A police bomb squad needs a remote-controlled bomb disposal robot, so that nobody has to walk up to a suspect object. It must drive from the van to the object, look at it, and lift it off the ground, off a shelf or over the sill of a car's luggage space. It must also open a locked door with the squad's own breaching gun. It works outdoors in rain and grit, on paving and rough ground, and has to reach to all sides without driving round. Operators stand well away and steer by camera, over radio or a trailing data cable. The squad's workshop has a lathe, a mill, a drill press and welding sets, and wants to do its own repairs.

The breaching gun is issued equipment: 591 mm long, 3.1 kg, with a receiver 58 mm high and 36 mm wide, and about 30 J of recoil.

| Subject | Target or limit |
|---|---|
| Volume | 10 a year |
| Build cost | about €60,000 each |
| Parked in the van | at most 1,800 mm long and 1,750 mm high |
| Doorways | 850 mm clear width |
| Mass | at most 500 kg (the van's tail lift) |
| Load in the gripper | 30 kg |
| Where it lifts that load | 1.5 m ahead of the running gear, from the floor to 1.5 m up, on level ground |
| Speed | at least 2.5 km/h |
| Ramp | 20°, driving and holding |
| Kerb | 100 mm, head on |
| View | over an obstacle 1.1 m high |
| Running time | 2 h at an average of 900 W |
| Weather | rain and grit |

---

The load rules everything. Thirty kilograms, 1.5 m ahead of the running gear, has to be held by a machine that passes an 850 mm doorway and weighs under 500 kg. I therefore start with the ground under it and work up to the jaws.

**Standing and driving**

Tracks would cross the kerb, but belts and rollers in this size would be specials at ten a year. Catalogue tyres serve the €60,000 aim better, so I take six wheels with skid steering. The axles are 581 mm apart, the tyres 366 mm in diameter. That leaves a gap of 215 mm between tyres into which a kerb's edge can drop, so a free-running 210 mm wheel sits in each gap, 38 mm off a flat floor.

With the arm stretched ahead, the front axle carries about 276 kg by my estimate. Two single tyres rated at 120 kg would take only 240 kg. Twin tyres on each wheel take 480 kg.

Six hub motors would mean six brakes and six controller channels. I use one 270 N·m gearmotor a side, lying across the stern, with roller chains along the hull. A 20° ramp asks (380 × 9.81 × sin 20° + 175 N rolling) / 2 × 0.183 m = 133 N·m a side. Turning on the spot is worse. With a scrub coefficient of 0.6 and two thirds of the weight on the outer axles, it asks 0.6 × 2,490 N × 0.581 / 0.608 × 0.183 = 261 N·m, right at the 260 that the chain leaves of the motor's 270. Short peaks of 400 N·m cover grippier paving, up to a coefficient of 0.9; how long the motors bear the heat is to be tested. In such a peak the motor chain pulls 400 / 0.0518 = 7.7 kN, against a breaking load of 57.8 kN for the duplex chain. If only the front wheels grip, a single axle chain pulls 400 / 0.0458 = 8.7 kN, against 28.9.

The hull is welded aluminium plate with 10 mm sides. I estimate hull and covers at 70 kg. In steel of the same thickness they would weigh about 200 kg and push a 380 kg robot over the tail lift's limit.

**An arm that reaches three metres and still fits the van**

A telescopic boom would need sliding pads in the grit and hoses that pay out. Three pitching joints could place the gripper and set its angle, but the elbow would then lie wherever geometry puts it, perhaps on the car's sill. I choose four links of 950, 590 and 650 mm plus the hand, each nesting between the cheeks of the one before. Their widths are 156, 138, 120 and 102 mm. The jaws' pockets reach 3,088 mm from the shoulder.

At full stretch the load makes 30 × 9.81 × 3.088 = 909 N·m at the shoulder. The arm's own weight, estimated at 72 kg with the gun, adds about 1,050. A geared motor like my 85 N·m slewing drive would need another 23:1 stage to hold that. Hydraulic cylinders do it directly and can be bought complete with valve, stroke sensor and pressure sensors.

| Joint | Bore | Needed, arm level | Given at 150 bar |
|---|---|---|---|
| Shoulder | 50 mm | 1,960 N·m | 6,550 level, 2,610 at 70° up |
| Elbow | 50 mm | 1,110 N·m | 1,780 straight, 1,190 fully folded |
| Wrist | 40 mm | 690 N·m | 1,140 straight, 765 fully folded |
| Hand | 40 mm | 335 N·m | 1,140 straight, 765 fully folded |

With the boom at 70° and the rest level, the shoulder needs about 1,400 N·m, still inside its weakest 2,610. Fully folded, the elbow's load hangs at least 40° below level and needs only 1,110 × cos 40° = 850 N·m. Counterbalance valves hold the load if a hose fails. Eight degrees a second at the shoulder takes 3.9 l/min, which the 4 l/min power pack just gives.

Each link is a box of 8 mm sides, a 6 mm top and two 10 mm ribs that hold the cylinder eyes. Beside the shoulder cylinder's eye the boom's two sides, 186 mm deep, would see 1,730 N·m / 92,300 mm³ = 19 MPa even on their own, under a third of the 65 MPa at which annealed 5052 yields beside a weld. The welds' fatigue has still to be worked out. All four link pivots have 30 mm pins and share their lined bushes and caps, and wrist and hand share one cylinder type. The plates are laser-cut and welded, and the pivots are reamed afterwards in a jig, because welding moves them. No piece that the shop makes needs a casting pattern or a mould.

**Turning the arm**

The arm stands on a pedestal on a crossed roller bearing. Load and arm put 1,860 N·m on it, so the hardest-pulled of the pedestal's ten M8 screws sees at most 2 × 1,860 / (10 × 0.0695) = 5.4 kN, against some 16 kN of preload at class 8.8. The slewing motor gives 85 × 5 = 425 N·m at the ring gear. Swinging the loaded arm uphill on a 5° slope takes 162 N·m. Oil, current and video pass through a rotary union with slip rings, so no hose winds up.

**Jaws that get out of the way**

Parked, the hand points up and back under the boom. Jaws left pointing forward would run into the boom's underside, so they must fold back through 185°. A rod and crank cannot swing that far. A worm between two wheels can, and it moves both jaws together. Each jaw gets 125 N·m, or 510 N at the pocket 245 mm out. With friction of 0.3, two flat faces would hold 306 N against a 294 N load, which is too close. A V pocket therefore hooks behind round objects, but an upright one is held by friction alone, so it too needs the pads named below. Each wheel drives its jaw through a ring that slips at 190 N·m ± 20 %, so at most at 228, below the wheel's 240.

The gun rides on the forearm's right side and slides back on a polyurethane buffer. The buffer takes 30 J in 18 mm and holds the force to 3.3 kN. Four spigots pass that force into the forearm.

**Power, cables and sealing**

900 W at 24 V is 37.5 A, so two hours take 75 Ah. Sealed lead batteries of 100 Ah would cost less, but give only about 70 Ah in two hours, and lead of 75 / 0.7 = 107 Ah or more finds no room between the belly hatch and the nose wiring. I therefore take two 12.8 V, 100 Ah lithium iron phosphate batteries. Both drive motors at once draw 126 A, and up to 200 A in peaks, so the batteries are to give 150 A steadily and 250 A for ten seconds. They weigh 28 kg where lead would weigh 64, and the robot needs that weight low down against tipping. Four steel plates of 9 kg, screwed to the floor beside them, make up the 36 kg. Lithium cells give off no gas in charging, but a failing one does. Three labyrinth vents in the nose and three higher up in the stern, 21 cm² each way, give it a way out. Foam gaskets seal the decks and the belly hatch, and one-way valves drain the floor.

Hoses and bus cable run inside the links from valve to valve and are tied on both sides of each joint, so no valve's port is flexed. The gripper's cable hangs in an outside loop, which limits roll to 185° each way. A camera on a lifting mast looks from 1,018 mm, or 1,318 mm when raised.

**Putting it together**

The hull, pedestal frame and links are welded, machined and coated first. Axle cartridges go in from outside, then the drive unit drops into the stern and is shimmed for chain sag. The arm is built on the bench from the hand inwards. Each cylinder inside it is plugged and tied while it hangs free, before the next link closes round it. The power pack comes down on a belly hatch, and screwed covers open every link.

**Check against the brief**

- Volume: met, with no mould or casting pattern to pay off.
- Parked length: met, 1,580 mm from the rear tyres to the folded wrist. Height: met, 1,548 mm.
- Doorway: met, 770 mm over the wheel nuts.
- Mass: met on the estimate of 380 kg, to be confirmed on the scales.
- 30 kg load: met by the joints at both ends of their travel, but missed by the jaws on flat-sided and upright round objects. The pockets reach 1.7 m ahead of the tyres at floor level and more higher up. At full stretch the tipping moment is about 57 % of what the hull resists, by estimate. A tip test must prove it. On flat sides friction leaves only 4 % in hand. That is too little for something that may explode when dropped: before release, the jaws must get removable rubber pads over their pockets, which swivel to lie flat on a box's sides, with a wet friction of at least 2 × 294 / (2 × 510) = 0.58, to hold twice the load. The pads' pivots and catches, and their room when the jaws close and fold back, have still to be worked out, and the model doesn't have them. Whether rubber grips wet paint that well must be proved by a pull test.
- Speed: met, 3.0 km/h at 44 rpm.
- Ramp: met for torque, 133 of 260 N·m. The brakes hold 340 N·m against 117. Grip on a wet ramp is to be tested.
- Kerb: to be tested.
- View: met, 1,318 mm.
- Running time: met by calculation, 75 of 100 Ah, since lithium iron phosphate gives nearly its whole charge in two hours. The other quarter is the reserve for cold and age, and whether it is enough is to be tested.
- Rain and grit: to be tested.
- Gun: its receiver and recoil are provided for; firing is to be tested.
- Control: a radio and a data cable's socket are fitted. The radio's range is to be tested; copper Ethernet ends at 100 m.
- Car sill: not shown; the arm's poses over it have to be worked out.
- Repairs: the squad can turn, mill and weld most pieces, but not bend the covers or make the PA12 pieces and circuit boards; these must come as spares.
- Cost: not costed. Catalogue tyres and cylinders, shared joint parts and laser-cut plate serve it; the lithium batteries add to it. All pieces must be priced before release.

Some weak spots stay open. The narrow track makes the robot tippy sideways: I estimate 30 kg to only 1.4 m abeam of the turret's axis and 5 kg to 2.3 m, so a limiter weighs the load through the cylinder pressures and stops at three quarters of the tipping moment. The squad has yet to say whether that is enough. The pedestal's corners pass only 3.8 mm over screw heads on the stern cover, so a bent cover will rub; a thicker turret spacer must give them more room. The boom stops at 25° below level, where it meets the pedestal. After a clutch slips, the load must be set down and the jaws, with the gripper unrolled, driven past 185° until both press on the roll housing, which should bring them back into step; this has yet to be tried.

design.py (build123d, millimetres) builds the pieces and their assembly, and ends with product, the parts list, where each made piece names the folder of its shop programs. Its other words: bodies: what moves as one, the first standing still; joins: how the copies of a body hold; joints: a tree, each at 0 in the pose drawn; loops: pins that close a linkage; couples: gears, screws, belts and cables; rolls: how it runs on the floor; order: each copy with the way it comes from, and how far; show: about six seconds of the product at work; along: threaded on before the wire is fixed; yearly: how many are made in a year; spec: the ratings, loads, sizes and flows of such a product; drives: what moves each axis; tools: tool points with their payload; harnesses: wires and cables with their ends, holds and runs, cut to length; tolerances: datums, sizes and fits that matter, by piece. Part 1 of 6:

FILE: design.py
"""Six-wheeled bomb disposal robot: skid-steered hull, turret, hydraulic arm of four links, rolling gripper, camera mast."""
import math

from build123d import *


# ---------------------------------------------------------------- sizes
# Hull (x forward, z above the floor)
HULL_HALF, SIDE_T = 224, 10
INSIDE = HULL_HALF - SIDE_T
STERN_X, BOW_X = -708, 722
BELLY_Z, FLOOR_T = 110, 6
FLOOR_Z = BELLY_Z + FLOOR_T
DECK_Z, POOP_Z, BOW_Z, DECK_T, DECK_HALF = 502, 565, 355, 3, 225.5
POOP_X, STEP_X, SEAM_X, BROW_X = -520, -466, -108, 82
FORE_SLOPE = math.degrees(math.atan2(DECK_Z - BOW_Z, BOW_X - BROW_X))
BEND_R, FIT_GAP = 5, 0.4  # the gap is left on each side of what goes between welded or painted faces
STERN_T, BOW_T, WALL_T = 5, 12, 6
TAPE_T, TAPE_GAP, SLOPE_TAPE_T, SLOPE_GAP = 3, 2, 6, 3.7  # foam gaskets, free and fitted
DECK_RIB, DECK_RIB_S, DECK_RIB_Y = (5, 40), (6, 565), 200.5  # section, ends down the slope and inner face
BULKHEAD_X, NOSE_X, NOSE_TOP = -457, 640, 369
RECESS_HALF, RECESS_Z = 140, 258
BAR, BAR_HOLE_Y, BAR_HALF = 20, 143, INSIDE - FIT_GAP
DECK_SCREWS = [-445 + 63 * k for k in range(9)]
SEAM_SCREWS = [(SEAM_X - 12, y) for y in (-80, 0, 80)]
POOP_EDGE_SCREWS, COVER_FOOT_X, SEAM_BAR = (-658, -531), -451, (-22, 10)
FRONT_SCREWS = [(y, 297) for y in (-186, -62, 62, 186)]
POOP_BARS, REAR_BARS, FRONT_BARS = (-620, -540), (-622, -540), (-113, -70, 11)
REAR_BAR_Z, FRONT_BAR_Z, BROW_BAR_X, BOW_BAR_S = 486, 390, 60, 630
REAR_SHELF_Z, FRONT_SHELF_Z = REAR_BAR_Z + BAR / 2 + WALL_T, FRONT_BAR_Z + BAR / 2 + DECK_T
TIE_POSTS, SPARE_MOUNTS = [(-69, 456)], [(-675, 519), (-672, 414), (-676, 360), (-488, 360), (-322, 287), (10, 455)]
FORE_SCREWS = [(213, 286), (394, 282)]  # tie posts on the right, the header tank on the left
SWITCHGEAR_AT, SWITCHGEAR_PITCH = (76, 423), 31
SEAT_SCREW, STERN_SPARE_Z = (-114, 460), (414, 545)
LASHING_AT, LASHING_TILT, LASHING_PITCH, LASHING_T, STAPLE_SPAN = (240, 428), -12, (76, 26), 5, 48
STERN_EYE_AT, EYE_BLOCK = (194, 220), (40, 30)
NAMEPLATE_AT, PLATE_T = (-299, 414), 1.5
LAMP, LAMP_Y, LAMP_Z, LAMP_PITCH = 52, 105, 230, 34
NOSE_CAMERA_X, NOSE_CAMERA_Z, RANGER_AT = 686, 214, (-122, 172)

# Running gear (y from the middle plane)
AXLE_Z, TYRE_R, TYRE_W, TYRE_KNOBS, BEAD_GRIP = 183, 183, 72, 40, 0.5
TYRE_Y = (266, 342)
BEAD_R, RIM_R, RIM_T, RIM_HALF, DISC_R, DISC_Y = 114.3, 128, 3, 27.6, 92, 352  # divided rim 2.10 x 9
WHEEL_BOLTS, RIM_BOLT_R, HUB_BOLT_R, VALVE_Z, VALVE_ANGLE = 5, 100.5, 60, 15, 27
CHAIN_PITCH, ROLLER, TOOTH_W, DUPLEX = 19.05, 12.07, 10.8, (-9.73, 9.73)  # ISO 606 12B, and the two rows of 12B-2
TEETH, MOTOR_TEETH, LONG_CHAIN, SHORT_CHAIN, CHAIN_EASE = 15, 17, 76, 36, 0.15  # the ease gives the motor chain a sag of 2.5 %
AXLE_PITCH, MOTOR_SPAN = (LONG_CHAIN - TEETH) / 2 * CHAIN_PITCH, (SHORT_CHAIN - MOTOR_TEETH) / 2 * CHAIN_PITCH - CHAIN_EASE
SPROCKET_R = {teeth: CHAIN_PITCH / 2 / math.sin(math.pi / teeth) for teeth in (TEETH, MOTOR_TEETH)}
CUP_Y, CONE_PROUD, CUP_W, CUP_SEAT, CONE_SEAT, BEARING_SHIM = (217, 287), 3.25, 15, 71.94, 35.02, 0.5  # bearings 30207
CHAIN_Y, SPROCKET_L, SPROCKET_BORE, HUB_BORE = (195, 159), 70, 35, 30
SPROCKET_Y = CUP_Y[0] - CONE_PROUD - SPROCKET_L
HUB_Y, HUB_END, HOUSING_BOLT_R, HOUSING_PILOT = 306, 358, 52, 84
MOTOR_LEAN, MOTOR_FACE_Y, MOTOR_PLATE_T, MOTOR_BOLT_R, MOTOR_PILOT, MOTOR_SUNK = 18, 119, 15, 50, 80, 9
MOTOR_SHAFT, MOTOR_SPROCKET_L = 32, 56
MOTOR_DX, MOTOR_DZ = MOTOR_SPAN * math.sin(math.radians(MOTOR_LEAN)), MOTOR_SPAN * math.cos(math.radians(MOTOR_LEAN))
MOTOR_FEET, MOTOR_STAY_Z, MOTOR_SHIM = (-106, -80, 80, 106), 270, 4  # the shims under the feet go from none to twice this
TENSIONERS, RIDER_R, RIDER_HUB, RIDER_TRAVEL = (-150, 431), 25, 16, 40
RIDER_Z = AXLE_Z + SPROCKET_R[TEETH] + 8 + RIDER_R
IDLER_Z, IDLER_R, IDLER_Y, IDLER_W, IDLER_CAP = 143, 105, 262, 50, (39.2, 3)
IDLER_BEARING_L, STUB_COLLAR = 38, (30, 3)

# Supply
BATTERY, BATTERY_X, CLAMP_X, PAD_T, PAD_GAP = (508, 110, 238), 85, 320, 12, 8
BATTERY_Y, POST_Y, POST_H = (PAD_GAP + BATTERY[1]) / 2, (PAD_GAP + BAR) / 2 + BATTERY[1], BATTERY[2] + PAD_GAP
BALLAST, BALLAST_DX, BALLAST_PITCH = (210, 25, 218), 119, 140  # steel plates beside the batteries, before and behind their posts
BALLAST_Y = PAD_GAP / 2 + BATTERY[1] + 2 + BALLAST[1] / 2
PACK_AT, PACK_FEET = (-170, 0), [(x, y) for x in (-40, 40) for y in (-76, 76)]
HATCH, HATCH_LAP, HATCH_SCREW_OUT, HATCH_FRAME_T = (196, 94), 28, 19, 8  # half the clear opening
TANK, TANK_DEPTH = (203, 404, 273, 378), 50
MAIN_BOARD, MOTOR_BOARD, BOARD_T, STANDOFF = (120, 150, 110, 140), (100, 70, 76, 61), 1.6, 8  # a board's size and the pitches of its holes
MAIN_BOARD_AT, MOTOR_BOARD_AT, HAND_BOARD_U = (0, -50), (-10, 88), 211
PLUG_X, PLUG_Y = -41, 14.5
BOX_ROOM, BOX_END, BOX_WALL, BOX_H, BOX_FLOOR, BOX_REBATE = (-80, 53, 36), 11, 5, 26, 3, 3.5  # the hand's board box: from, to and half the width inside
BOX_LID_T, GLAND_THREAD, GLAND_NECK, GLAND_H, GLAND_Y, GLAND_Z = 4, 16, 12, 23, (-30, 0, 30), 13
TRACTION_AT, TRACTION_FEET = (-581, -45), [(x, y) for x in (-20, 20) for y in (-78, 78)]
RADIO_AT, RADIO_FEET = (-581, 90), [(-55, 0), (55, 0)]
# A way out for the gas of a failing cell: three plugs in the nose and three higher up in the stern give 21 cm2 each way
VENT_THREAD, VENT_BORE, INLETS, OUTLETS = 40, 30, [(90 * k, 300) for k in (-1, 0, 1)], [(100 * k, 514) for k in (-1, 0, 1)]
STOP_AT, KEY_AT, ARMING_AT, CHARGE_AT, TETHER_AT = (60, 450), (-40, 450), (10, 450), (168, 460), (118, 460)

# Turret (x from its axis)
TURRET_X, SEAT_Z, SEAT_T, SEAT_FRONT = -280, 470, 20, 180
RING_Z, RING_H, RING_BOLTS, RING_INNER_R, RING_OUTER_R = 468, 28, 12, 69.5, 108.5  # crossed roller bearing 115 x 240 x 28
SLEW_MODULE, RING_TEETH, PINION_TEETH, GEAR_Z, GEAR_W, PINION_ANGLE = 2.5, 90, 18, 420, 24, 124
SLEW_SPAN = SLEW_MODULE * (RING_TEETH + PINION_TEETH) / 2
SLEW_FACE_Z, SLEW_BOLT_R, SLEW_HANGERS, SLEW_DOWELS = 396, 32, [(10, -52), (55, 0), (10, 52)], [(40, -52), (40, 52)]
PINION, JOURNAL_D, JOURNAL_SEAT = (402, 449), 22, 25
UNION_Z, UNION_SPLIT, UNION_FLANGE, UNION_D, UNION_BOLT_R, STAY_Z = 345, 470, (520, 535), 80, 47, 412
PED_Z, PED_KNEE, PED_TOP, PED_BASE_T, SKIN_T, SKIN_R = 516, 568, 893, 20, 2, 10  # its corners sweep 6 over the stern cover's foot
PED_HALF, PED_TOP_HALF, PED_TOP_FRONT, PED_RETURN = 133, 96.5, 55, 42
PED_SCREW_Z, PED_BACK_SCREW_Z, SKIRT_SCREW = (616, 688, 760, 832), (600, 850), (105, PED_Z + PED_BASE_T / 2)
CHEEK_Y, CHEEK_T = 79, 15
CHEEK_BACK = SKIN_T - PED_HALF
VISOR_Z, VISOR_SCREWS, WORK_LAMP_X, WORK_LAMP_Y = 920, (-100, 10), (-155, 5), 127
PED_CAMERA_Z, REAR_CAMERA_Z = 632, 1147

# Arm (each link: u along it from its pivot, n outward, w across)
SHOULDER, BOOM_RISE = (-385, 1147), 23
FOLD = {"jib": 83, "forearm": 72, "hand": 94}
SHOULDER_RANGE, FOLD_MOST = (-25, 70), 110  # the pedestal's front lets the boom go no lower
LENGTH = {"boom": 950, "jib": 590, "forearm": 650, "hand": 320}
HALF = {"pedestal": CHEEK_Y + CHEEK_T, "boom": 78, "jib": 69, "forearm": 60, "hand": 51}
DEPTH = {"boom": 164, "jib": 135, "forearm": 122, "hand": 112}
BOOM_TAPER = 1.45
COVER = {"boom": (295, 748), "jib": (195, 400), "forearm": (192, 475), "hand": (165, 294)}
COVER_SCREWS = {"boom": [314 + 84 * k for k in range(6)], "jib": (209, 297, 385), "forearm": (206, 333, 460), "hand": (221, 270)}
COVER_T, COVER_LIP, COVER_SCREW_N, CLINCH_HOLE = 3, 26, 15, 8.7
LINK_T, TOP_T, KNUCKLE_R, SPIGOT, POCKET, EDGE_R = 8, 6, 28, 44, 2.5, 6
UNDER_TOP = KNUCKLE_R - TOP_T
PIVOT_PIN, BUSH_SEAT, BOSS_SUNK, PIVOT_SHIM, PIN_PROUD = 30, 34, 2.6, 1.5, 0.5
CAP_D, CAP_H, CAP_DOWEL_R, HAND_STEP = 60, 8, 22, 1.5
RAM_PIN, PIN_PLAY, RIB_W, RIB_T, LUG_R, RIB_WAIST = 20, 0.05, 15.5, 10, 22, -35
PIN_WASHER, PIN_SUNK, PIN_FLOAT = (30, 4), 4.5, 0.3
DOG, DOG_SCREW_L = (4, 3), 16  # the point of an M6 set screw to ISO 4028
RAM_BACK, RAM_N, LEVER = 367, -71, (75, -62)
BOOM_LEVER, LIFT_FOOT = (238, -22), (-315, 563)
RAMS = {"shoulder": (50, 28, 480, 200), "elbow": (50, 28, 282, 50), "wrist": (40, 22, 282, 50)}  # bore, rod, closed length, valve's place
WORKING_BAR, RELIEF_BAR, RAM_EFFICIENCY = 150, 160, 0.95
RAM_DEAD, VALVE_L, VALVE_UP, VALVE_H, VALVE_HALF, HOSE_W, HOSE_PORTS = 118, 90, 43, 42, 46.5, 38.5, (38, 54)
RAIL, RAIL_RISE, RAIL_REACH, RAIL_SCREWS = (10, 8), 17, 74, (-30, 30)  # hoses and leads are tied this far from their ports
BOOM_TIE_U, BOOM_TIE_N = (165, 360), -31
SOCKET_AT, SOCKET_TURN, SOCKET_TAIL, BOOM_CAMERA_AT, BOOM_CLIP_AT = (391, -76), 12, (32, 0, 21), (615, 40), (253, 58)
BOOM_PLATE_AT, BOOM_PLATE_PITCH, JIB_REBATE_U = (510, -65), 314, 287
CAMERA_TIE_U = {"boom": 770, "jib": 400, "forearm": 470}

# Gun mount on the forearm
GUN_PLATE_W, GUN_PLATE_T, GUN_W, GUN_TOP = 72, 10, 140, 170
GUN_POSTS = [(185, 11), (228, -106), (436, 11), (436, -106)]
GUN_BLOCK, GUN_CLAMP, GUN_ROD_N, HORN_RELIEF = (85, 158), (458, 493), -2, 26
GUN_BLOCK_SCREWS, GUN_CLAMP_SCREWS = [(u, n) for u in (104, 143) for n in (-15, -75)], [(GUN_CLAMP[0] + 11, n) for n in (-10, -90)]
GUN_BLOCK_DOWELS, GUN_CLAMP_DOWELS, GUN_DOWEL = [(104, -45), (143, -45)], [(sum(GUN_CLAMP) / 2, n) for n in (-36, -64)], (10, 20)
GUN_BUTT, BUFFER, BUFFER_SET, RECOIL, POST_SPIGOT = 138, (52, 30, 42), 2, 22, (14, 4)  # the gun slides back on its buffer
BARREL_N, FORE_END_N, TRIGGER_N, SIGHT_N, PLUNGER_D, PLUNGER_L = -32, -67, -124, 46, 8, 78

# Gripper (z along the roll axis from the hand pivot, jaws open along x)
ROLL_N, ROLL_MOST = -46, 185
ROLL_PLATE, NOSE_SPIGOT, NOSE_END, ROLL_BEARINGS, ROLL_SEAT = 285, 295, 440, (320, 423), 68.02
NOSE_SCREWS, ROLL_PLATE_SCREWS, ROLL_BOLT_R = [(307, 2), (307, -94)], [(x, y) for x in (-32, 32) for y in (-32, 32)], 25
COLLAR, BODY_D, BODY_BORE, BODY_END, BASE_END = (442, 470), 70, 62, 582, 608
JAW_MOTOR_Z, JAW_BOLT_R, BODY_SCREW_Z, LOOP_Z = 568, 20, (477, 575), 554
JAW_Z, JAW_L, JAW_HALF, JAW_OPEN, JAW_DOWEL_R = 653, 305, 23.5, 185, 17
JAW_POCKET, JAW_POCKET_DEPTH = (190, 245, 296), 28  # a V that closes behind a round load
WORM_MODULE, WORM_D, WHEEL_TEETH, WHEEL_W, WORM_L = 4, 32, 21, 24, 40
WHEEL_R, WHEEL_HUB, CLUTCH_SEAT, CLUTCH_BITE, CASE_WALL, CASE_GAP = 47, (52, 30), 50, 0.06, 2, 0.5
WORM_ANGLE = math.degrees(math.asin(WORM_MODULE / WORM_D))
WORM_LEAD = math.pi * WORM_MODULE / math.cos(math.radians(WORM_ANGLE))
JAW_X = (WORM_D + WHEEL_TEETH * WORM_LEAD / math.pi) / 2
FORK_HALF, FORK_T, BRIDGE = 24, 8, (682, 696)
FORK_SCREWS, BRIDGE_SCREWS = [(-13, 598), (13, 598)], [(-8, 689), (8, 689)]
FORK_DOWELS, BRIDGE_DOWELS, GRIP_Z = [(-21, 601), (21, 601)], [(0, 689)], JAW_Z + JAW_POCKET[1]
WORM_HEXAGON, WORM_HEXAGON_L, WORM_FOOT, WORM_HEAD = 12, 14, 19.96, 15.96
HOOD, HOOD_SCREWS, HOOD_SEAT, HOOD_CAMERA_N, HOOD_WAY = (130, 318), [(150, 0), (300, -26), (300, 26)], 4.8, 48, (236, 294)

# Mast and stern fittings
MAST_AT, MAST_TUBE, MAST_PITCH, MAST_STROKE, MAST_OUTLET = (-675, -182), 60, 36, 300, (44, 17, 465)
HEAD_Z, HEAD_H, HEAD_X, HEAD_Y, HEAD_PLATE_T, MAST_WAY = 1090, 50, (-35, 160), (-136, 34), 8, 34
HEAD_FLOOR = SKIN_T + HEAD_PLATE_T
DOME_AT, DOME_R, DOME_PITCH, DOME_DROP = (53, -83), 54, 60, 72
HEAD_POSTS, HEAD_GLAND, HEAD_SCREWS = [(-15, -116), (140, -116), (140, -20), (40, 14)], (135, 8), [(-57, 16), (-57, 40)]
CONES, CONE_H, GUIDE_EYE_Z = [(-675, -20), (-675, 85)], 105, 1257

PITCH = {3: 0.5, 4: 0.7, 5: 0.8, 6: 1, 8: 1.25, 10: 1.5, 12: 1.75, 20: 2.5}
CLEAR = {3: 3.4, 4: 4.5, 5: 5.5, 6: 6.6, 8: 9, 10: 11, 12: 13.5}

# ---------------------------------------------------------------- features
X, Y, Z, O = Vector(1, 0, 0), Vector(0, 1, 0), Vector(0, 0, 1), Vector(0, 0, 0)
CUT = Mode.SUBTRACT


def facing(point, out, x=None):
    """The place at point whose z looks along out."""
    return Plane(origin=point, z_dir=out, x_dir=x).location


def polar(r, angle, centre=(0, 0)):
    return centre[0] + r * math.cos(math.radians(angle)), centre[1] + r * math.sin(math.radians(angle))


def ring(r, count, start=0, centre=(0, 0)):
    return [polar(r, start + 360 * k / count, centre) for k in range(count)]


def grid(dx, dy, centre=(0, 0)):
    return [(centre[0] + a, centre[1] + b) for a in sorted({-dx / 2, dx / 2}) for b in sorted({-dy / 2, dy / 2})]


def level(points, z, shift=(0, 0)):
    return [(x + shift[0], y + shift[1], z) for x, y in points]


def closed(bends):
    """The face inside straights that join bends, each a single point or an arc's three."""
    edges = [Edge.make_three_point_arc(*bend) for bend in bends if len(bend) == 3]
    edges += [Edge.make_line(a[-1], b[0]) for a, b in zip(bends, bends[1:] + bends[:1]) if (a[-1] - b[0]).length > 1e-6]
    return Face(Wire.combine(edges)[0])


def outline(*corners):
    """A polygon through corners (x, y) or (x, y, fillet radius)."""
    points, bends = [Vector(*c[:2]) for c in corners], []
    for k, (corner, p) in enumerate(zip(corners, points)):
        if len(corner) < 3 or not corner[2]:
            bends.append([p])
            continue
        a, b = (points[k - 1] - p).normalized(), (points[(k + 1) % len(points)] - p).normalized()
        half, r = math.acos(a.dot(b)) / 2, corner[2]
        bends.append([p + a * (r / math.tan(half)), p + (a + b).normalized() * (r / math.sin(half) - r), p + b * (r / math.tan(half))])
    return closed(bends)


def wrap(*circles):
    """A band drawn anticlockwise round circles (x, y, r): r = 0 is a corner, a negative r a hollow."""
    normals, bends = [], []
    for (x0, y0, r0), (x1, y1, r1) in zip(circles, circles[1:] + circles[:1]):
        normals.append(math.degrees(math.atan2(y1 - y0, x1 - x0) - math.acos((r0 - r1) / math.hypot(x1 - x0, y1 - y0))))
    for k, (x, y, r) in enumerate(circles):
        turn = (normals[k] - normals[k - 1]) % 360 - 360 * (r < 0)
        bends.append([Vector(*polar(r, normals[k - 1] + turn * share, (x, y))) for share in ((0, 0.5, 1) if r else (0,))])
    return closed(bends)


def panel(x0, x1, y0, y1, r=0):
    return outline((x0, y0, r), (x1, y0, r), (x1, y1, r), (x0, y1, r))


def folded(points, t, r=BEND_R):
    """The section of a bent sheet: the metal lies t thick to the left of the points, with inside radius r."""
    points = [Vector(*p) for p in points]
    lefts = [Z.cross((b - a).normalized()) for a, b in zip(points, points[1:])]
    near, far = [], []
    for p, a, b in zip(points, lefts[:1] + lefts, lefts + lefts[-1:]):
        q, turn = p + (a + b) * (t / (1 + a.dot(b))), round(a.cross(b).Z, 6)
        near.append((p.X, p.Y, turn and (r + t if turn > 0 else r)))
        far.append((q.X, q.Y, turn and (r if turn > 0 else r + t)))
    return outline(*near, *far[::-1])


def sector(centre, r0, r1, a0, a1, rib=6, r=4.5):
    """A pocket between two radii and two ribs of a fan."""
    def spot(radius, side):
        angle = (a0, (a0 + a1) / 2, a1)[side + 1] - side * math.degrees(rib / 2 / radius)
        return (*polar(radius, angle, centre), r if side else 0.8 * radius)
    return outline(spot(r0, -1), spot(r1, -1), spot(r1, 0), spot(r1, 1), spot(r0, 1))


def gear(module, teeth, backlash, helix=0, shift=0, blank=math.inf):
    """Involute teeth at 20 degrees, with a tooth on +x; the cutter is drawn back by shift."""
    slant = math.cos(math.radians(helix))
    pitch, pressure = module * teeth / 2 / slant, math.atan(math.tan(math.radians(20)) / slant)
    base, root, tip = pitch * math.cos(pressure), pitch - 1.25 * module + shift, min(pitch + module + shift, blank)

    def half(r):
        roll = math.acos(min(1, base / r))
        return math.degrees(math.pi / 2 / teeth + (shift * math.tan(pressure) - backlash / 2) / pitch + math.tan(pressure) - pressure - math.tan(roll) + roll)
    low, bends = max(base, root + shift / 4), []
    for k in range(teeth):
        middle = 360 * k / teeth
        rise, fall = ([Vector(*polar(r, middle + side * half(r))) for r in (root, low, (low + tip) / 2, tip)] for side in (-1, 1))
        bends += [rise[:1], rise[1:], fall[:0:-1], fall[:1]]
    return closed(bends)


def prism(face, z0, z1, plane=Plane.XY, mode=Mode.ADD):
    extrude(plane.offset(z0) * face, amount=z1 - z0, dir=plane.z_dir, mode=mode)


def block(x0, x1, y0, y1, z0, z1, r=0, mode=Mode.ADD):
    prism(panel(x0, x1, y0, y1, r), z0, z1, mode=mode)


def turned(*corners, mode=Mode.ADD):
    """Revolves the half section (r, z) about z."""
    revolve(Plane.XZ * outline(*corners), Axis.Z, mode=mode)


def rods(points, d, length, way=Z, mode=Mode.ADD):
    with Locations(*[facing(p, way) for p in points]):
        Cylinder(d / 2, length, align=(Align.CENTER, Align.CENTER, Align.MIN), mode=mode)


def holes(points, d, depth, out=Z):
    """Holes from points on a face that looks along out."""
    rods(points, d, depth, -out, CUT)


def tapped(points, m, depth, out=Z):
    """Blind threads, with the core hole two pitches deeper."""
    holes(points, m, depth, out)
    holes(points, m - PITCH[m], depth + 2 * PITCH[m], out)


def tapped_ends(m, depth, length):
    tapped([O], m, depth, -Z)
    tapped([Z * length], m, depth)


def barrel(d, z0, z1, edge=0.5, bore=0):
    """A round bar or ring with its outer edges broken."""
    turned((bore / 2, z0), (d / 2 - edge, z0), (d / 2, z0 + edge), (d / 2, z1 - edge), (d / 2 - edge, z1), (bore / 2, z1))


def hexagon(across):
    return outline(*ring(across / math.sqrt(3), 6))


def between(a, b, share):
    return a + (b - a) * share


# ---------------------------------------------------------------- hull
FORE_DECK = Pos(BROW_X, 0, DECK_Z) * Rot(0, FORE_SLOPE, 0)  # the underside of the sloping deck
BOW_BAR = (FORE_DECK * Pos(BOW_BAR_S, 0, -BAR / 2)).position
BAR_ENDS = [(x, POOP_Z - BAR / 2) for x in POOP_BARS] + [(x, REAR_BAR_Z) for x in REAR_BARS] + [(x, FRONT_BAR_Z) for x in FRONT_BARS] + [(BOW_BAR.X, BOW_BAR.Z)]
AXLES = {"rear": -AXLE_PITCH, "middle": 0, "front": AXLE_PITCH}
IDLERS = {"rear": -AXLE_PITCH / 2, "front": AXLE_PITCH / 2}
LASHING_SCREWS = [tuple((Pos(*LASHING_AT) * Rot(0, 0, LASHING_TILT) * Pos(*p)).position)[:2] for p in grid(*LASHING_PITCH)]
STERN_EYES = grid(2 * STERN_EYE_AT[0], 0, (0, STERN_EYE_AT[1]))
DECK_LINE = [(BROW_X, DECK_Z), (STEP_X, DECK_Z), (POOP_X, POOP_Z), (STERN_X, POOP_Z)]
HATCH_SCREWS = [(100 * k, s * (HATCH[1] + HATCH_SCREW_OUT)) for k in range(-2, 3) for s in (-1, 1)] + grid(2 * (HATCH[0] + HATCH_SCREW_OUT), 0)
STAY_SCREWS = grid(24, 0, (0, STAY_Z))
SWITCHGEAR_SCREWS = grid(0, SWITCHGEAR_PITCH, SWITCHGEAR_AT)
EDGE_Y = HULL_HALF - SIDE_T / 2
MOTOR_PLATE_Y = MOTOR_FACE_Y + MOTOR_PLATE_T / 2
MOTOR_FOOT_SCREWS = [(x - AXLE_PITCH, s * MOTOR_PLATE_Y) for x in MOTOR_FEET for s in (-1, 1)]
MOTOR_STAYS = grid(2 * MOTOR_PLATE_Y, 0, (0, MOTOR_STAY_Z))
TENSIONER_FEET = grid(36, 0)
TENSIONER_SCREWS = [(x + dx, s * (CHAIN_Y[row] + (2 * row - 1) * (RIDER_HUB + MOTOR_PLATE_T / 2)))
                    for row, x in enumerate(TENSIONERS) for dx, _ in TENSIONER_FEET for s in (-1, 1)]
DRAINS = [(x, s * 60) for x in (-685, -430, 622) for s in (-1, 1)]  # one-way valves let condensate out
BEAM_SCREWS = [(y, POOP_Z - BAR / 2) for y in (-135, 0, 135)]
POSTS = grid(0, 2 * POST_Y, (CLAMP_X, 0))
BALLAST_AT = grid(2 * BALLAST_DX, 2 * BALLAST_Y, (CLAMP_X, 0))
BALLAST_SCREWS = [(x + dx, y) for x, y in BALLAST_AT for dx, _ in grid(BALLAST_PITCH, 0)]
NOSE_CAMERA_SCREWS = grid(0, 40, (NOSE_CAMERA_X, 0))
LAMP_SCREWS = [p for s in (-1, 1) for p in grid(LAMP_PITCH, 0, (s * LAMP_Y, LAMP_Z))]
RANGER_SCREWS = grid(0, LAMP_PITCH, RANGER_AT)
MAST_SCREWS = grid(MAST_PITCH, MAST_PITCH)


def under_slope(gap):
    """The line from bow to brow that lies so far under the sloping deck."""
    return [(x, z - gap / math.cos(math.radians(FORE_SLOPE))) for x, z in ((BOW_X, BOW_Z), (BROW_X, DECK_Z))]


def make_hull_side():
    with BuildPart() as side:
        brow, poop = DECK_Z - TAPE_GAP, POOP_Z - TAPE_GAP
        prism(outline((STERN_X, BELLY_Z), (BOW_X, BELLY_Z), *under_slope(SLOPE_GAP), (BROW_X, brow), (STEP_X - 1, brow, 3),
                      (POOP_X - 1, poop, 3), (STERN_X, poop)), 0, SIDE_T)
        holes([(x, AXLE_Z, SIDE_T) for x in AXLES.values()], HOUSING_PILOT + 0.4, SIDE_T)
        holes([p for x in AXLES.values() for p in level(ring(HOUSING_BOLT_R, 4, 45), SIDE_T, (x, AXLE_Z))], CLEAR[8], SIDE_T)
        holes([(x, IDLER_Z, SIDE_T) for x in IDLERS.values()], STUB_COLLAR[0] + 0.4, SIDE_T)
        holes(level(BAR_ENDS + TIE_POSTS + FORE_SCREWS + SWITCHGEAR_SCREWS + [SEAT_SCREW], SIDE_T), CLEAR[6], SIDE_T)
        holes(level(LASHING_SCREWS + SPARE_MOUNTS, SIDE_T), 6, SIDE_T)
        tapped([(x, brow, SIDE_T / 2) for x in DECK_SCREWS] + [(x, poop, SIDE_T / 2) for x in POOP_EDGE_SCREWS], 5, 13, Y)
        tapped([(STERN_X, z, SIDE_T / 2) for z in STERN_SPARE_Z], 5, 12, -X)
    return side.part


def make_floor():
    with BuildPart() as floor:
        half = [(STERN_X + STERN_T, INSIDE), (BOW_X - BOW_T, INSIDE), (BOW_X - BOW_T, RECESS_HALF - 0.5), (BOW_X, RECESS_HALF - 0.5)]
        prism(outline(*[(x, -y) for x, y in half], *half[::-1]), 0, FLOOR_T)
        prism(Pos(*PACK_AT) * round_hatch(HATCH_LAP + 1), 0, FLOOR_T, mode=CUT)
        holes(level(MOTOR_FOOT_SCREWS + TENSIONER_SCREWS + POSTS + BALLAST_SCREWS + DRAINS, FLOOR_T), CLEAR[8], FLOOR_T)
        holes(level(NOSE_CAMERA_SCREWS, FLOOR_T), CLEAR[6], FLOOR_T)
    return floor.part


def round_hatch(margin):
    """The hatch's clear opening, grown by a margin."""
    x, y = (half + margin for half in HATCH)
    return panel(-x, x, -y, y, margin + 6 if margin < HATCH_LAP else 8)


def make_hatch_frame():
    with BuildPart() as frame:
        prism(round_hatch(HATCH_LAP + 12), 0, HATCH_FRAME_T)
        prism(round_hatch(0), 0, HATCH_FRAME_T, mode=CUT)
        holes(level(HATCH_SCREWS, HATCH_FRAME_T), 6, HATCH_FRAME_T)
    return frame.part


def make_belly_hatch():
    with BuildPart() as hatch:  # comes down with the power pack, and opens the middle bay
        prism(round_hatch(HATCH_LAP), 0, FLOOR_T)
        prism((round_hatch(10) - round_hatch(2)).face(), FLOOR_T - TAPE_GAP, FLOOR_T, mode=CUT)
        holes(level(HATCH_SCREWS, FLOOR_T), CLEAR[6], FLOOR_T)
        holes(level(PACK_FEET, FLOOR_T), CLEAR[8], FLOOR_T)
    return hatch.part


def make_eye_block():
    with BuildPart() as boss:  # takes a stern eye bolt
        side, long = EYE_BLOCK
        block(-side / 2, side / 2, -side / 2, side / 2, 0, long)
        tapped([O], 12, 19, -Z)
    return boss.part


def make_stern_plate():
    with BuildPart() as stern:
        block(-INSIDE, INSIDE, BELLY_Z, POOP_Z - TAPE_GAP, 0, STERN_T)
        holes(level([STOP_AT, KEY_AT, ARMING_AT, CHARGE_AT, TETHER_AT], STERN_T), 22.3, STERN_T)  # IEC 60947-5-1 panel holes
        holes(level(OUTLETS, STERN_T), VENT_THREAD + 0.5, STERN_T)
        holes(level(BEAM_SCREWS, STERN_T), CLEAR[8], STERN_T)
        holes(level(STERN_EYES, STERN_T), CLEAR[12], STERN_T)
        for y, z in MOTOR_STAYS:  # slots, so that the drive unit can be shimmed down for slack and up as its chains wear
            prism(wrap((y, z - MOTOR_SHIM, CLEAR[8] / 2), (y, z + MOTOR_SHIM, CLEAR[8] / 2)), 0, STERN_T, mode=CUT)
    return stern.part


def make_bulkhead():
    with BuildPart() as bulkhead:  # notched for the chains
        half = [(125, FLOOR_Z, 0), (125, 255, 10), (INSIDE, 255, 0), (INSIDE, SEAT_Z, 0)]
        prism(outline(*half, *[(-y, z, r) for y, z, r in half[::-1]]), 0, WALL_T)
        block(-90, 90, 160, 400, 0, WALL_T, 30, CUT)
        holes(level(STAY_SCREWS, WALL_T), 5, WALL_T)
    return bulkhead.part


def make_nose_wall():
    with BuildPart() as wall:
        block(-INSIDE, INSIDE, FLOOR_Z, NOSE_TOP, 0, WALL_T)
        holes(level(LAMP_SCREWS + RANGER_SCREWS, WALL_T), CLEAR[5], WALL_T)
        holes(level([(-LAMP_Y, LAMP_Z), (LAMP_Y, LAMP_Z), (0, NOSE_CAMERA_Z), RANGER_AT], WALL_T), 16, WALL_T)  # cable ways
        holes(level(INLETS, WALL_T), VENT_THREAD + 0.5, WALL_T)  # sheltered behind the bow plate
    return wall.part


def make_nose_cheek():
    with BuildPart() as cheek:
        block(0, BOW_X - BOW_T - NOSE_X - WALL_T, 0, 190, 0, WALL_T)
    return cheek.part


def make_bow_plate():
    with BuildPart() as bow:
        half = [(RECESS_HALF, RECESS_Z, 3), (RECESS_HALF, BELLY_Z, 0), (INSIDE, BELLY_Z, 0), (INSIDE, BOW_Z - 0.5, 0)]
        prism(outline(*half, *[(-y, z, r) for y, z, r in half[::-1]]), 0, BOW_T)
        holes(level(FRONT_SCREWS, BOW_T), 6, BOW_T)
    return bow.part


def make_front_plate():
    with BuildPart() as plate:
        block(-HULL_HALF, HULL_HALF, RECESS_Z, BOW_Z, 0, DECK_T, 3)
        holes(level(FRONT_SCREWS, DECK_T), CLEAR[6], DECK_T)
    return plate.part


SLEW = Rot(0, 0, PINION_ANGLE) * Pos(SLEW_SPAN, 0, 0)  # the pinion's axis, seen from the turret's
HANGERS, HANGER_DOWELS = ([tuple((SLEW * Pos(x, y)).position)[:2] for x, y in points] for points in (SLEW_HANGERS, SLEW_DOWELS))


def make_turret_seat():
    with BuildPart() as seat:
        block(BULKHEAD_X + WALL_T - TURRET_X, SEAT_FRONT, -INSIDE, INSIDE, 0, SEAT_T)
        holes([Z * SEAT_T], 184, SEAT_T)
        holes([Z * SEAT_T], 240.1, SEAT_Z - RING_Z)
        holes(level(ring(RING_OUTER_R, RING_BOLTS), SEAT_T), 8, SEAT_T)
        holes(level(HANGERS, SEAT_T), CLEAR[8], SEAT_T)
        holes(level(HANGER_DOWELS, SEAT_T), 10, SEAT_T)
        holes([SLEW.position + Z * SEAT_T], JOURNAL_SEAT, SEAT_T)
        for s in (-1, 1):
            tapped([(SEAT_SCREW[0] - TURRET_X, s * INSIDE, SEAT_T / 2)], 6, 13, Y * s)
    return seat.part


SEAM_BAR_Z = DECK_Z - TAPE_GAP - WALL_T


def make_deck_rest():
    with BuildPart() as rest:  # props the seam bar, and leaves a cable way on each side
        high = SEAM_BAR_Z - SEAT_Z
        block(*SEAM_BAR, -100, 100, 0, high)
        tapped(level(SEAM_SCREWS, high, (-SEAM_X, 0)), 5, 11)
    return rest.part


def make_seam_bar():
    with BuildPart() as bar:  # carries both decks and their gasket at the seam
        block(*SEAM_BAR, -INSIDE, INSIDE, 0, WALL_T)
        holes(level(SEAM_SCREWS, WALL_T, (-SEAM_X, 0)), 6.6, WALL_T)
    return bar.part


def make_cross_bar():
    with BuildPart() as bar:
        Box(BAR, 2 * BAR_HALF, BAR)
        holes(level(grid(0, 2 * BAR_HOLE_Y), BAR / 2), 5, BAR)
        for s in (-1, 1):
            tapped([Y * s * BAR_HALF], 6, 13, Y * s)
    return bar.part


def make_mast_beam():
    with BuildPart() as beam:  # takes the moments of mast, aerial and tether guide into the hull's walls
        back, front = STERN_X + STERN_T, POOP_BARS[0] + BAR / 2
        prism(outline((back, -BAR_HALF, 12), (front, -BAR_HALF), (front, BAR_HALF), (back, BAR_HALF, 12)), 0, BAR)
        holes(level([MAST_AT], BAR), MAST_WAY, BAR)
        holes(level(CONES[1:], BAR), 12.5, BAR)
        holes(level(MAST_SCREWS, BAR, MAST_AT), CLEAR[6], BAR)
        holes([p for at in CONES for p in level(CONE_SCREWS, BAR, at)] + level(CONES[:1], BAR), CLEAR[6], BAR)
        holes(level(POOP_SCREWS[:2], BAR), 5, BAR)
        tapped([(back, y, BAR / 2) for y, _ in BEAM_SCREWS], 8, 17, -X)
        for s in (-1, 1):
            tapped([(POOP_BARS[0], s * BAR_HALF, BAR / 2)], 6, 13, Y * s)
    return beam.part


def make_brow_bar():
    with BuildPart() as bar:
        Box(BAR, 2 * INSIDE, BAR)
        holes(level(grid(0, 2 * BAR_HOLE_Y), BAR / 2), 5, BAR)
    return bar.part


TURRET_DECK_SCREWS = [(x, s * EDGE_Y) for x in DECK_SCREWS if x < SEAM_X for s in (-1, 1)]
FRONT_DECK_SCREWS = [(x, s * EDGE_Y) for x in DECK_SCREWS if x > SEAM_X for s in (-1, 1)]
BROW_SCREWS = grid(0, 2 * BAR_HOLE_Y, (BROW_BAR_X, 0))
BOW_DECK_SCREWS = [(FORE_DECK * Pos(BOW_BAR_S, s * BAR_HOLE_Y, DECK_T)).position for s in (-1, 1)]
POOP_SCREWS = [(x, s * BAR_HOLE_Y) for x in POOP_BARS for s in (-1, 1)]
FORE_UP = Plane(FORE_DECK).z_dir
CONE_SCREWS = ring(15, 4, 45)
COVER_EDGE_SCREWS = [(x, s * EDGE_Y) for x in POOP_EDGE_SCREWS for s in (-1, 1)]
COVER_FOOT_SCREWS, COVER_FOOT_Z = [(COVER_FOOT_X - 7, 64 * k) for k in range(-3, 4)], DECK_Z + DECK_T + TAPE_GAP


def make_turret_deck():
    with BuildPart() as deck:
        block(STEP_X + 1, SEAM_X - 0.5, -DECK_HALF, DECK_HALF, 0, DECK_T, 2)
        holes([(TURRET_X, 0, DECK_T)], 175, DECK_T)
        holes(level(TURRET_DECK_SCREWS + SEAM_SCREWS, DECK_T), 6.2, DECK_T)
        holes(level(COVER_FOOT_SCREWS, DECK_T), 4, DECK_T)
    return deck.part


def make_front_deck():
    with BuildPart() as deck:
        prism(folded([(SEAM_X + 0.5, DECK_Z), (BROW_X, DECK_Z), (BOW_X, BOW_Z)], DECK_T), -DECK_HALF, DECK_HALF, Plane.XZ)
        holes(level(FRONT_DECK_SCREWS + BROW_SCREWS, DECK_Z + DECK_T), 6.2, DECK_T)
        holes(BOW_DECK_SCREWS, 6.6, DECK_T, FORE_UP)
    return deck.part


def make_deck_rib():
    with BuildPart() as rib:  # under each edge of the slope, so that the sheet squeezes its gasket from end to end
        (t, high), (start, end) = DECK_RIB, DECK_RIB_S
        prism(outline((start, 0), (start, -15, 3), (start + 70, -high, 20), (end, -high), (end, 0)), 0, t)
    return rib.part


def make_deck_cross_rib():
    with BuildPart() as rib:  # carries the edge ribs' ends over to the two bow screws
        t, high = DECK_RIB
        block(-t, 0, -DECK_RIB_Y, DECK_RIB_Y, -high, 0)
    return rib.part


def make_stern_cover():
    with BuildPart() as cover:
        top, heel = POOP_Z + DECK_T, between(POOP_X, STEP_X, (POOP_Z - COVER_FOOT_Z) / (POOP_Z - DECK_Z))
        prism(folded([(STERN_X - 2, POOP_Z), (POOP_X, POOP_Z), (heel, COVER_FOOT_Z), (COVER_FOOT_X, COVER_FOOT_Z)], DECK_T), -DECK_HALF, DECK_HALF, Plane.XZ)
        holes(level(POOP_SCREWS, top), 6.2, DECK_T)
        holes(level(COVER_EDGE_SCREWS, top) + level(COVER_FOOT_SCREWS, COVER_FOOT_Z + DECK_T), 5.8, DECK_T)
        holes(level(MAST_SCREWS, top, MAST_AT) + level(CONES[:1], top) + [p for at in CONES for p in level(CONE_SCREWS, top, at)], CLEAR[6], DECK_T)
        holes(level([MAST_AT], top), MAST_WAY, DECK_T)  # cable ways
        holes(level(CONES[1:], top), 12.5, DECK_T)
    return cover.part


def make_hull_nameplate():
    with BuildPart() as plate:
        with BuildSketch():
            SlotOverall(332, 62)
        extrude(amount=PLATE_T)
    return plate.part


def make_lashing_plate():
    with BuildPart() as plate:
        block(-47, 47, -22, 22, 0, LASHING_T, 3)
        holes(level(grid(*LASHING_PITCH), LASHING_T), CLEAR[6], LASHING_T)
        holes(level(grid(STAPLE_SPAN, 0), LASHING_T), STAPLE_D + 0.2, LASHING_T)
    return plate.part


STAPLE_D, STAPLE_H, STAPLE_R = 10, 24, 15


def make_lashing_staple():
    with BuildPart() as staple:
        with BuildLine(Plane.XZ):
            FilletPolyline((-STAPLE_SPAN / 2, 0), (-STAPLE_SPAN / 2, STAPLE_H), (STAPLE_SPAN / 2, STAPLE_H), (STAPLE_SPAN / 2, 0), radius=STAPLE_R)
        with BuildSketch():
            with Locations((-STAPLE_SPAN / 2, 0)):
                Circle(STAPLE_D / 2)
        sweep()
    return staple.part


def make_motor_plate():
    with BuildPart() as plate:  # straddles the rear axle; carries one gearmotor and lets the other's tail pass
        half, t = -AXLE_PITCH - STERN_X - STERN_T, MOTOR_PLATE_T
        foot, top = FLOOR_Z + MOTOR_SHIM - AXLE_Z, MOTOR_DZ + 66
        prism(outline((-half, foot), (-66, foot), (-66, 66, 40), (66, 66, 40), (66, foot), (half, foot), (half, top, 25), (-half, top, 25)), 0, t)
        holes([(MOTOR_DX, MOTOR_DZ, t)], MOTOR_PILOT + 0.1, t)
        holes([(-MOTOR_DX, MOTOR_DZ, t)], 108, t)
        holes(level(ring(MOTOR_BOLT_R, 4, 45), t, (MOTOR_DX, MOTOR_DZ)), CLEAR[10], t)
        holes(level(ring(MOTOR_BOLT_R, 4, 45), t, (MOTOR_DX, MOTOR_DZ)), 18, MOTOR_SUNK)
        tapped([(x, foot, t / 2) for x in MOTOR_FEET], 8, 22, -Y)
        for s in (-1, 1):
            tapped([(s * half, MOTOR_STAY_Z - AXLE_Z, t / 2)], 8, 18, X * s)
    return plate.part


def board_holes(size):
    return grid(*size[2:])


FRONT_SHELF_SCREWS = [(x, s * BAR_HOLE_Y) for x in FRONT_BARS[1:] for s in (-1, 1)]
REAR_SHELF_SCREWS = [(x, s * BAR_HOLE_Y) for x in REAR_BARS for s in (-1, 1)]


def make_front_shelf():
    with BuildPart() as shelf:
        block(-82, 70, -155, 155, 0, DECK_T, 6)
        holes(level(FRONT_SHELF_SCREWS, DECK_T), 6.2, DECK_T)
        holes(level(board_holes(MAIN_BOARD), DECK_T, MAIN_BOARD_AT) + level(board_holes(MOTOR_BOARD), DECK_T, MOTOR_BOARD_AT), 3, DECK_T)
    return shelf.part


def make_rear_shelf():
    with BuildPart() as shelf:
        block(-646, -516, -155, 155, 0, WALL_T, 6)
        holes(level(REAR_SHELF_SCREWS, WALL_T), 6.2, WALL_T)
        holes(level(TRACTION_FEET, WALL_T, TRACTION_AT) + level(RADIO_FEET, WALL_T, RADIO_AT), 4, WALL_T)
    return shelf.part


def make_battery_stop():
    with BuildPart() as stop:
        block(0, 10, -100, 100, 0, BAR)
    return stop.part


def make_battery_post():
    with BuildPart() as post:
        Cylinder(BAR / 2, POST_H, align=(Align.CENTER, Align.CENTER, Align.MIN))
        tapped_ends(8, 17, POST_H)
    return post.part


def make_ballast_plate():
    with BuildPart() as plate:  # four make up the weight that the lithium batteries lack against tipping
        long, thick, high = BALLAST
        block(-long / 2, long / 2, -thick / 2, thick / 2, 0, high, 3)
        tapped(level(grid(BALLAST_PITCH, 0), 0), 8, 17, -Z)
    return plate.part


def make_battery_clamp():
    with BuildPart() as clamp:
        block(-20, 20, -POST_Y - 14, POST_Y + 14, 0, WALL_T, 6)
        holes(level(grid(0, 2 * POST_Y), WALL_T), CLEAR[8], WALL_T)
    return clamp.part


def bare_board(size, pegs=()):
    with BuildPart() as board:
        block(-size[0] / 2, size[0] / 2, -size[1] / 2, size[1] / 2, 0, BOARD_T)
        holes(level(board_holes(size), BOARD_T), 3.2, BOARD_T)
        for peg in pegs:
            holes([(*peg, BOARD_T)], 3, BOARD_T)
    return board.part


def make_main_board():
    return bare_board(MAIN_BOARD)


def make_motor_board():
    return bare_board(MOTOR_BOARD, [(PLUG_X - 4.3, y + dy) for y in (-PLUG_Y, 0, PLUG_Y) for dy in ((0,) if y else (-2.35, 2.35))])  # pegs of the Micro-Fit headers


# ---------------------------------------------------------------- running gear (z outward from the middle plane)
AXLE_KEYS = {"sprocket": (SPROCKET_Y + SPROCKET_L / 2, 63, SPROCKET_BORE), "hub": (HUB_Y + 25, 40, HUB_BORE)}  # middle, length and seat
KEYS = {HUB_BORE: (8, 7, 4), SPROCKET_BORE: (10, 8, 5)}  # DIN 6885: width, height and depth in the shaft
AXLE_THREAD, AXLE_SEAT, SEAL_LAND = (HUB_END + 2, HUB_END + 27), (CUP_Y[0] - CONE_PROUD + 0.5, CUP_Y[1] + CONE_PROUD), 45


def parallel_key(middle, length, seat, mode=Mode.ADD):
    wide, high, sunk = KEYS[seat]
    ends = [(0, middle + s * (length - wide) / 2, wide / 2) for s in (-1, 1)]
    prism(wrap(*ends), seat / 2 - sunk, seat / 2 - sunk + high, Plane.YZ, mode)


def make_axle():
    with BuildPart() as axle:  # it has no shoulder between the bearings and the overhung sprocket
        start, (inner, outer), (t0, t1) = SPROCKET_Y + 0.5, AXLE_SEAT, AXLE_THREAD
        nose, hub = SPROCKET_BORE / 2 - 0.01, HUB_BORE / 2 - 0.01
        turned((0, start), (nose - 1, start), (nose, start + 1), (nose, inner), (CONE_SEAT / 2, inner), (CONE_SEAT / 2, outer),
               (21, outer), (SEAL_LAND / 2, outer + 2), (SEAL_LAND / 2, HUB_Y), (hub, HUB_Y), (hub, t0 - 6), (14, t0 - 5), (8.2, t0 - 5),
               (8.2, t0), (10, t0), (10, t1 - 1.5), (8.5, t1), (0, t1))
        tapped([Z * start], 10, 22, -Z)
        for middle, length, seat in AXLE_KEYS.values():
            parallel_key(middle, length, seat, CUT)
    return axle.part


def make_axle_housing():
    with BuildPart() as housing:  # seats of 72 for two bearings 30207 and the seal
        (a, b), end, flange, r, seat = CUP_Y, HUB_Y - 4, HULL_HALF + 16, HOUSING_PILOT / 2, CUP_SEAT / 2
        turned((36.5, a), (r - 1, a), (r, a + 1), (r, HULL_HALF), (62, HULL_HALF), (62, flange), (44, flange), (44, end - 1), (43, end),
               (37, end), (seat, end - 1), (seat, b - CUP_W), (32, b - CUP_W), (32, a + CUP_W), (seat, a + CUP_W), (seat, a + 0.5))
        holes(level(ring(HOUSING_BOLT_R, 4, 45), flange), 8, 16)
    return housing.part


CONE_NOSES = (CUP_Y[0] + CUP_W - 1.25, CUP_Y[1] - CUP_W + 1.25)


def make_bearing_spacer():
    with BuildPart() as spacer:  # with its shim it sets the bearings' end play, and takes the end screw's pull
        barrel(44, CONE_NOSES[0] + BEARING_SHIM, CONE_NOSES[1], bore=35.3)
    return spacer.part


def make_tensioner_post():
    with BuildPart() as post:
        top = RIDER_Z + 18
        prism(outline((-30, FLOOR_Z), (30, FLOOR_Z), (18, top, 12), (-18, top, 12)), 0, MOTOR_PLATE_T)
        prism(wrap((0, RIDER_Z + 2, 5.5), (0, RIDER_Z - RIDER_TRAVEL, 5.5)), 0, MOTOR_PLATE_T, mode=CUT)
        tapped([(x, FLOOR_Z, MOTOR_PLATE_T / 2) for x, _ in TENSIONER_FEET], 8, 17, -Y)
    return post.part


END_WASHER_T = 8


def sunk_washer(m, d, t):
    with BuildPart() as washer:  # for a countersunk screw to ISO 10642
        hole, sink, edge = CLEAR[m] / 2, 1.12 * m, t / 8
        turned((hole, 0), (d / 2, 0), (d / 2, t - edge), (d / 2 - edge, t), (sink, t), (hole, t - sink + hole))
    return washer.part


def make_end_washer():
    return sunk_washer(10, 38, END_WASHER_T)


def make_sprocket_washer():
    return sunk_washer(10, 46, END_WASHER_T)


def make_wheel_hub():
    with BuildPart() as hub:
        face = DISC_Y - 10
        turned((0, HUB_Y), (27, HUB_Y), (27, DISC_Y), (22, HUB_END), (0, HUB_END))
        arms = [c for k in range(WHEEL_BOLTS) for c in ((*polar(HUB_BOLT_R, 72 * k), 9), (*polar(43, 72 * k + 36), -12))]
        prism(wrap(*arms), face - 16, face)
        turned((0, HUB_Y), (15.5, HUB_Y), (15, HUB_Y + 0.5), (15, HUB_END), (0, HUB_END), mode=CUT)
        holes(level(ring(HUB_BOLT_R, WHEEL_BOLTS), face), 8, 16)
        block(0, 18.3, -4, 4, HUB_Y, HUB_END, mode=CUT)
    return hub.part


RIM_CLAMPS = ring(101, 3, 60)

def make_wheel_drum():
    with BuildPart() as drum:  # the wheel's disc, and the spacer between its twin rims
        a, b, face = TYRE_Y[0] + RIM_T, TYRE_Y[1] - RIM_T, DISC_Y - 10
        turned((86, a - 6), (DISC_R - 0.5, a - 6), (DISC_R, a - 5.5), (DISC_R, a), (109, a), (109, a + 14), (DISC_R, a + 14), (DISC_R, b - 14), (109, b - 14),
               (109, b), (DISC_R, b), (DISC_R, DISC_Y - 3), (DISC_R - 3, DISC_Y), (27.05, DISC_Y), (27.05, face), (86, face))
        holes(level(ring(HUB_BOLT_R, WHEEL_BOLTS), DISC_Y), CLEAR[8], 10)
        holes(level(ring(RIM_BOLT_R, WHEEL_BOLTS), b), 8, b - a)
        holes(level(RIM_CLAMPS, b), 12, b - a)  # hide the nuts that hold the rims' halves together
        for k in range(WHEEL_BOLTS):
            prism(Rot(0, 0, 72 * k + 36) * outline((36, -8, 6), (64, -19, 7), (73, 0, 12), (64, 19, 7), (36, 8, 6)), face, DISC_Y, mode=CUT)
    return drum.part


RIM_SECTION = [(DISC_R + 0.2, 0), (BEAD_R, 0), (BEAD_R, RIM_HALF - 1), (RIM_R, RIM_HALF + 1)]


def make_rim_half(back=False):
    with BuildPart() as rim:
        revolve(Plane.XZ * folded(RIM_SECTION, RIM_T, RIM_T), Axis.Z)
        holes(level(ring(RIM_BOLT_R, WHEEL_BOLTS), RIM_T), CLEAR[8], RIM_T)
        holes(level(RIM_CLAMPS, RIM_T), CLINCH_HOLE if back else CLEAR[6], RIM_T)
        if not back:
            way = Vector(*polar(1, VALVE_ANGLE))
            holes([way * (BEAD_R + 1) + Z * VALVE_Z], 8.3, 6, way)  # valve hole
    return rim.part


def make_idler_stub():
    with BuildPart() as stub:
        end = IDLER_Y + IDLER_BEARING_L
        turned((0, HULL_HALF), (24, HULL_HALF), (24, HULL_HALF + 8), (14, HULL_HALF + 26), (14, IDLER_Y), (9.99, IDLER_Y), (9.99, end - 1.5), (9, end - 0.5), (0, end - 0.5))
        tapped([Z * HULL_HALF], 12, 23, -Z)
        tapped([Z * (end - 0.5)], 10, 20)
    return stub.part


def make_stub_collar():
    with BuildPart() as collar:  # sinks the stub's screw into the hull's side, clear of the chain
        (d, t), hole, sink = STUB_COLLAR, CLEAR[12] / 2, 1.12 * 12
        turned((hole, SIDE_T - 0.5), (d / 2 - 0.5, SIDE_T - 0.5), (d / 2, SIDE_T - 1), (d / 2, 0), (21, 0), (21, 1 - t), (20, -t), (sink, -t), (hole, sink - hole - t))
    return collar.part


# ---------------------------------------------------------------- turret (x from its axis, z above the floor)
SLEW_BACKLASH, RING_PILOT_R = 0.15, 57.47
GEAR_SCREWS = ring(RING_INNER_R, 2, 90)  # hold the ring gear while the pedestal is off
PEDESTAL_SCREWS = [(x, y) for x, y in ring(RING_INNER_R, RING_BOLTS) if abs(x) > 1]
UNION_SCREWS, UNION_STAY_SCREWS = ring(UNION_BOLT_R, 4, 45), grid(40, 0)


def make_ring_gear():
    with BuildPart() as wheel:
        top = RING_Z - GEAR_Z
        prism(gear(SLEW_MODULE, RING_TEETH, SLEW_BACKLASH), 0, GEAR_W)
        turned((0, GEAR_W), (82, GEAR_W), (82, top), (RING_PILOT_R, top), (RING_PILOT_R, top + 3), (56.5, top + 4), (0, top + 4))
        turned((0, 0), (95, 0), (95, 14), (54, 14), (51, 17), (51, top + 4), (0, top + 4), mode=CUT)
        tapped(level(ring(RING_INNER_R, RING_BOLTS), top), 8, 21)
    return wheel.part


PINION_FACE = (GEAR_Z - 2, GEAR_Z + GEAR_W)


def make_slew_pinion():
    with BuildPart() as pinion:
        barrel(34, *PINION)
        prism(gear(SLEW_MODULE, PINION_TEETH, SLEW_BACKLASH), *PINION_FACE)
        holes([Z * PINION[1]], 19, PINION[1] - PINION[0])
        block(0, 12.3, -3, 3, *PINION, mode=CUT)
    return pinion.part


def make_pinion_journal():
    with BuildPart() as journal:  # carries the pinion's upper end in the turret seat
        seat, r = SEAT_Z - PINION[1], JOURNAL_D / 2 - 0.02
        turned((3.3, 0), (r - 0.5, 0), (r, 0.5), (r, seat), (9.49, seat), (9.49, seat + 9.5), (9, seat + 10), (3.3, seat + 10))
    return journal.part


def make_union_stay():
    with BuildPart() as stay:  # keeps the rotary union's housing from turning
        wall = BULKHEAD_X + WALL_T - TURRET_X
        prism(folded([(wall, STAY_Z + 10), (wall, UNION_Z - DECK_T), (32, UNION_Z - DECK_T)], DECK_T), -20, 20, Plane.XZ)
        holes([(wall + DECK_T, y, z) for y, z in STAY_SCREWS], 6.6, DECK_T, X)
        holes(level(UNION_STAY_SCREWS, UNION_Z), 7.5, DECK_T)
    return stay.part


def make_slew_bracket():
    with BuildPart() as bracket:
        high = SEAT_Z - SEAT_T - SLEW_FACE_Z
        block(-42, 65, -62, 62, 0, 12, 10)
        prism(outline((0, -62), (65, -62, 10), (65, 62, 10), (0, 62), (0, 42), (45, 42, 12), (45, -42, 12), (0, -42)), 12, high)
        holes([Z * 12], 50.1, 12)
        holes(level(ring(SLEW_BOLT_R, 4, 45), 12), CLEAR[6], 12)
        tapped(level(SLEW_HANGERS, high), 8, 18)
        holes(level(SLEW_DOWELS, high), 10, 14)
    return bracket.part


def make_turret_spacer():
    with BuildPart() as spacer:
        high = PED_Z - RING_Z - RING_H
        bore = UNION_D / 2 + 0.2
        turned((bore, -4), (56.5, -4), (RING_PILOT_R, -3), (RING_PILOT_R, 0), (86, 0), (86, high), (54.8, high), (54.8, high + 3), (54, high + 4), (bore, high + 4))
        tapped(level(UNION_SCREWS, high + 4), 5, 13)
        holes(level(ring(RING_INNER_R, RING_BOLTS), high), CLEAR[8], high)
    return spacer.part


def make_pedestal_base():
    with BuildPart() as base:
        half = PED_HALF - SKIN_T - FIT_GAP
        prism(outline((-half, -half, 3), (half, -half, SKIN_R), (half, half, SKIN_R), (-half, half, 3)), 0, PED_BASE_T)
        holes([Z * PED_BASE_T], 110, PED_BASE_T)
        holes(level(PEDESTAL_SCREWS, PED_BASE_T), CLEAR[8], PED_BASE_T)
        holes(level(GEAR_SCREWS, 0), 13.5, 9, -Z)  # the heads of the gear's two screws clock the base
        for s in (-1, 1):
            tapped([(SKIRT_SCREW[0], s * half, SKIRT_SCREW[1] - PED_Z)], 6, 13, Y * s)
    return base.part


PED_FLOOR = PED_Z + PED_BASE_T
SHOULDER_AT, LIFT_AT = (SHOULDER[0] - TURRET_X, SHOULDER[1]), (LIFT_FOOT[0] - TURRET_X, LIFT_FOOT[1])
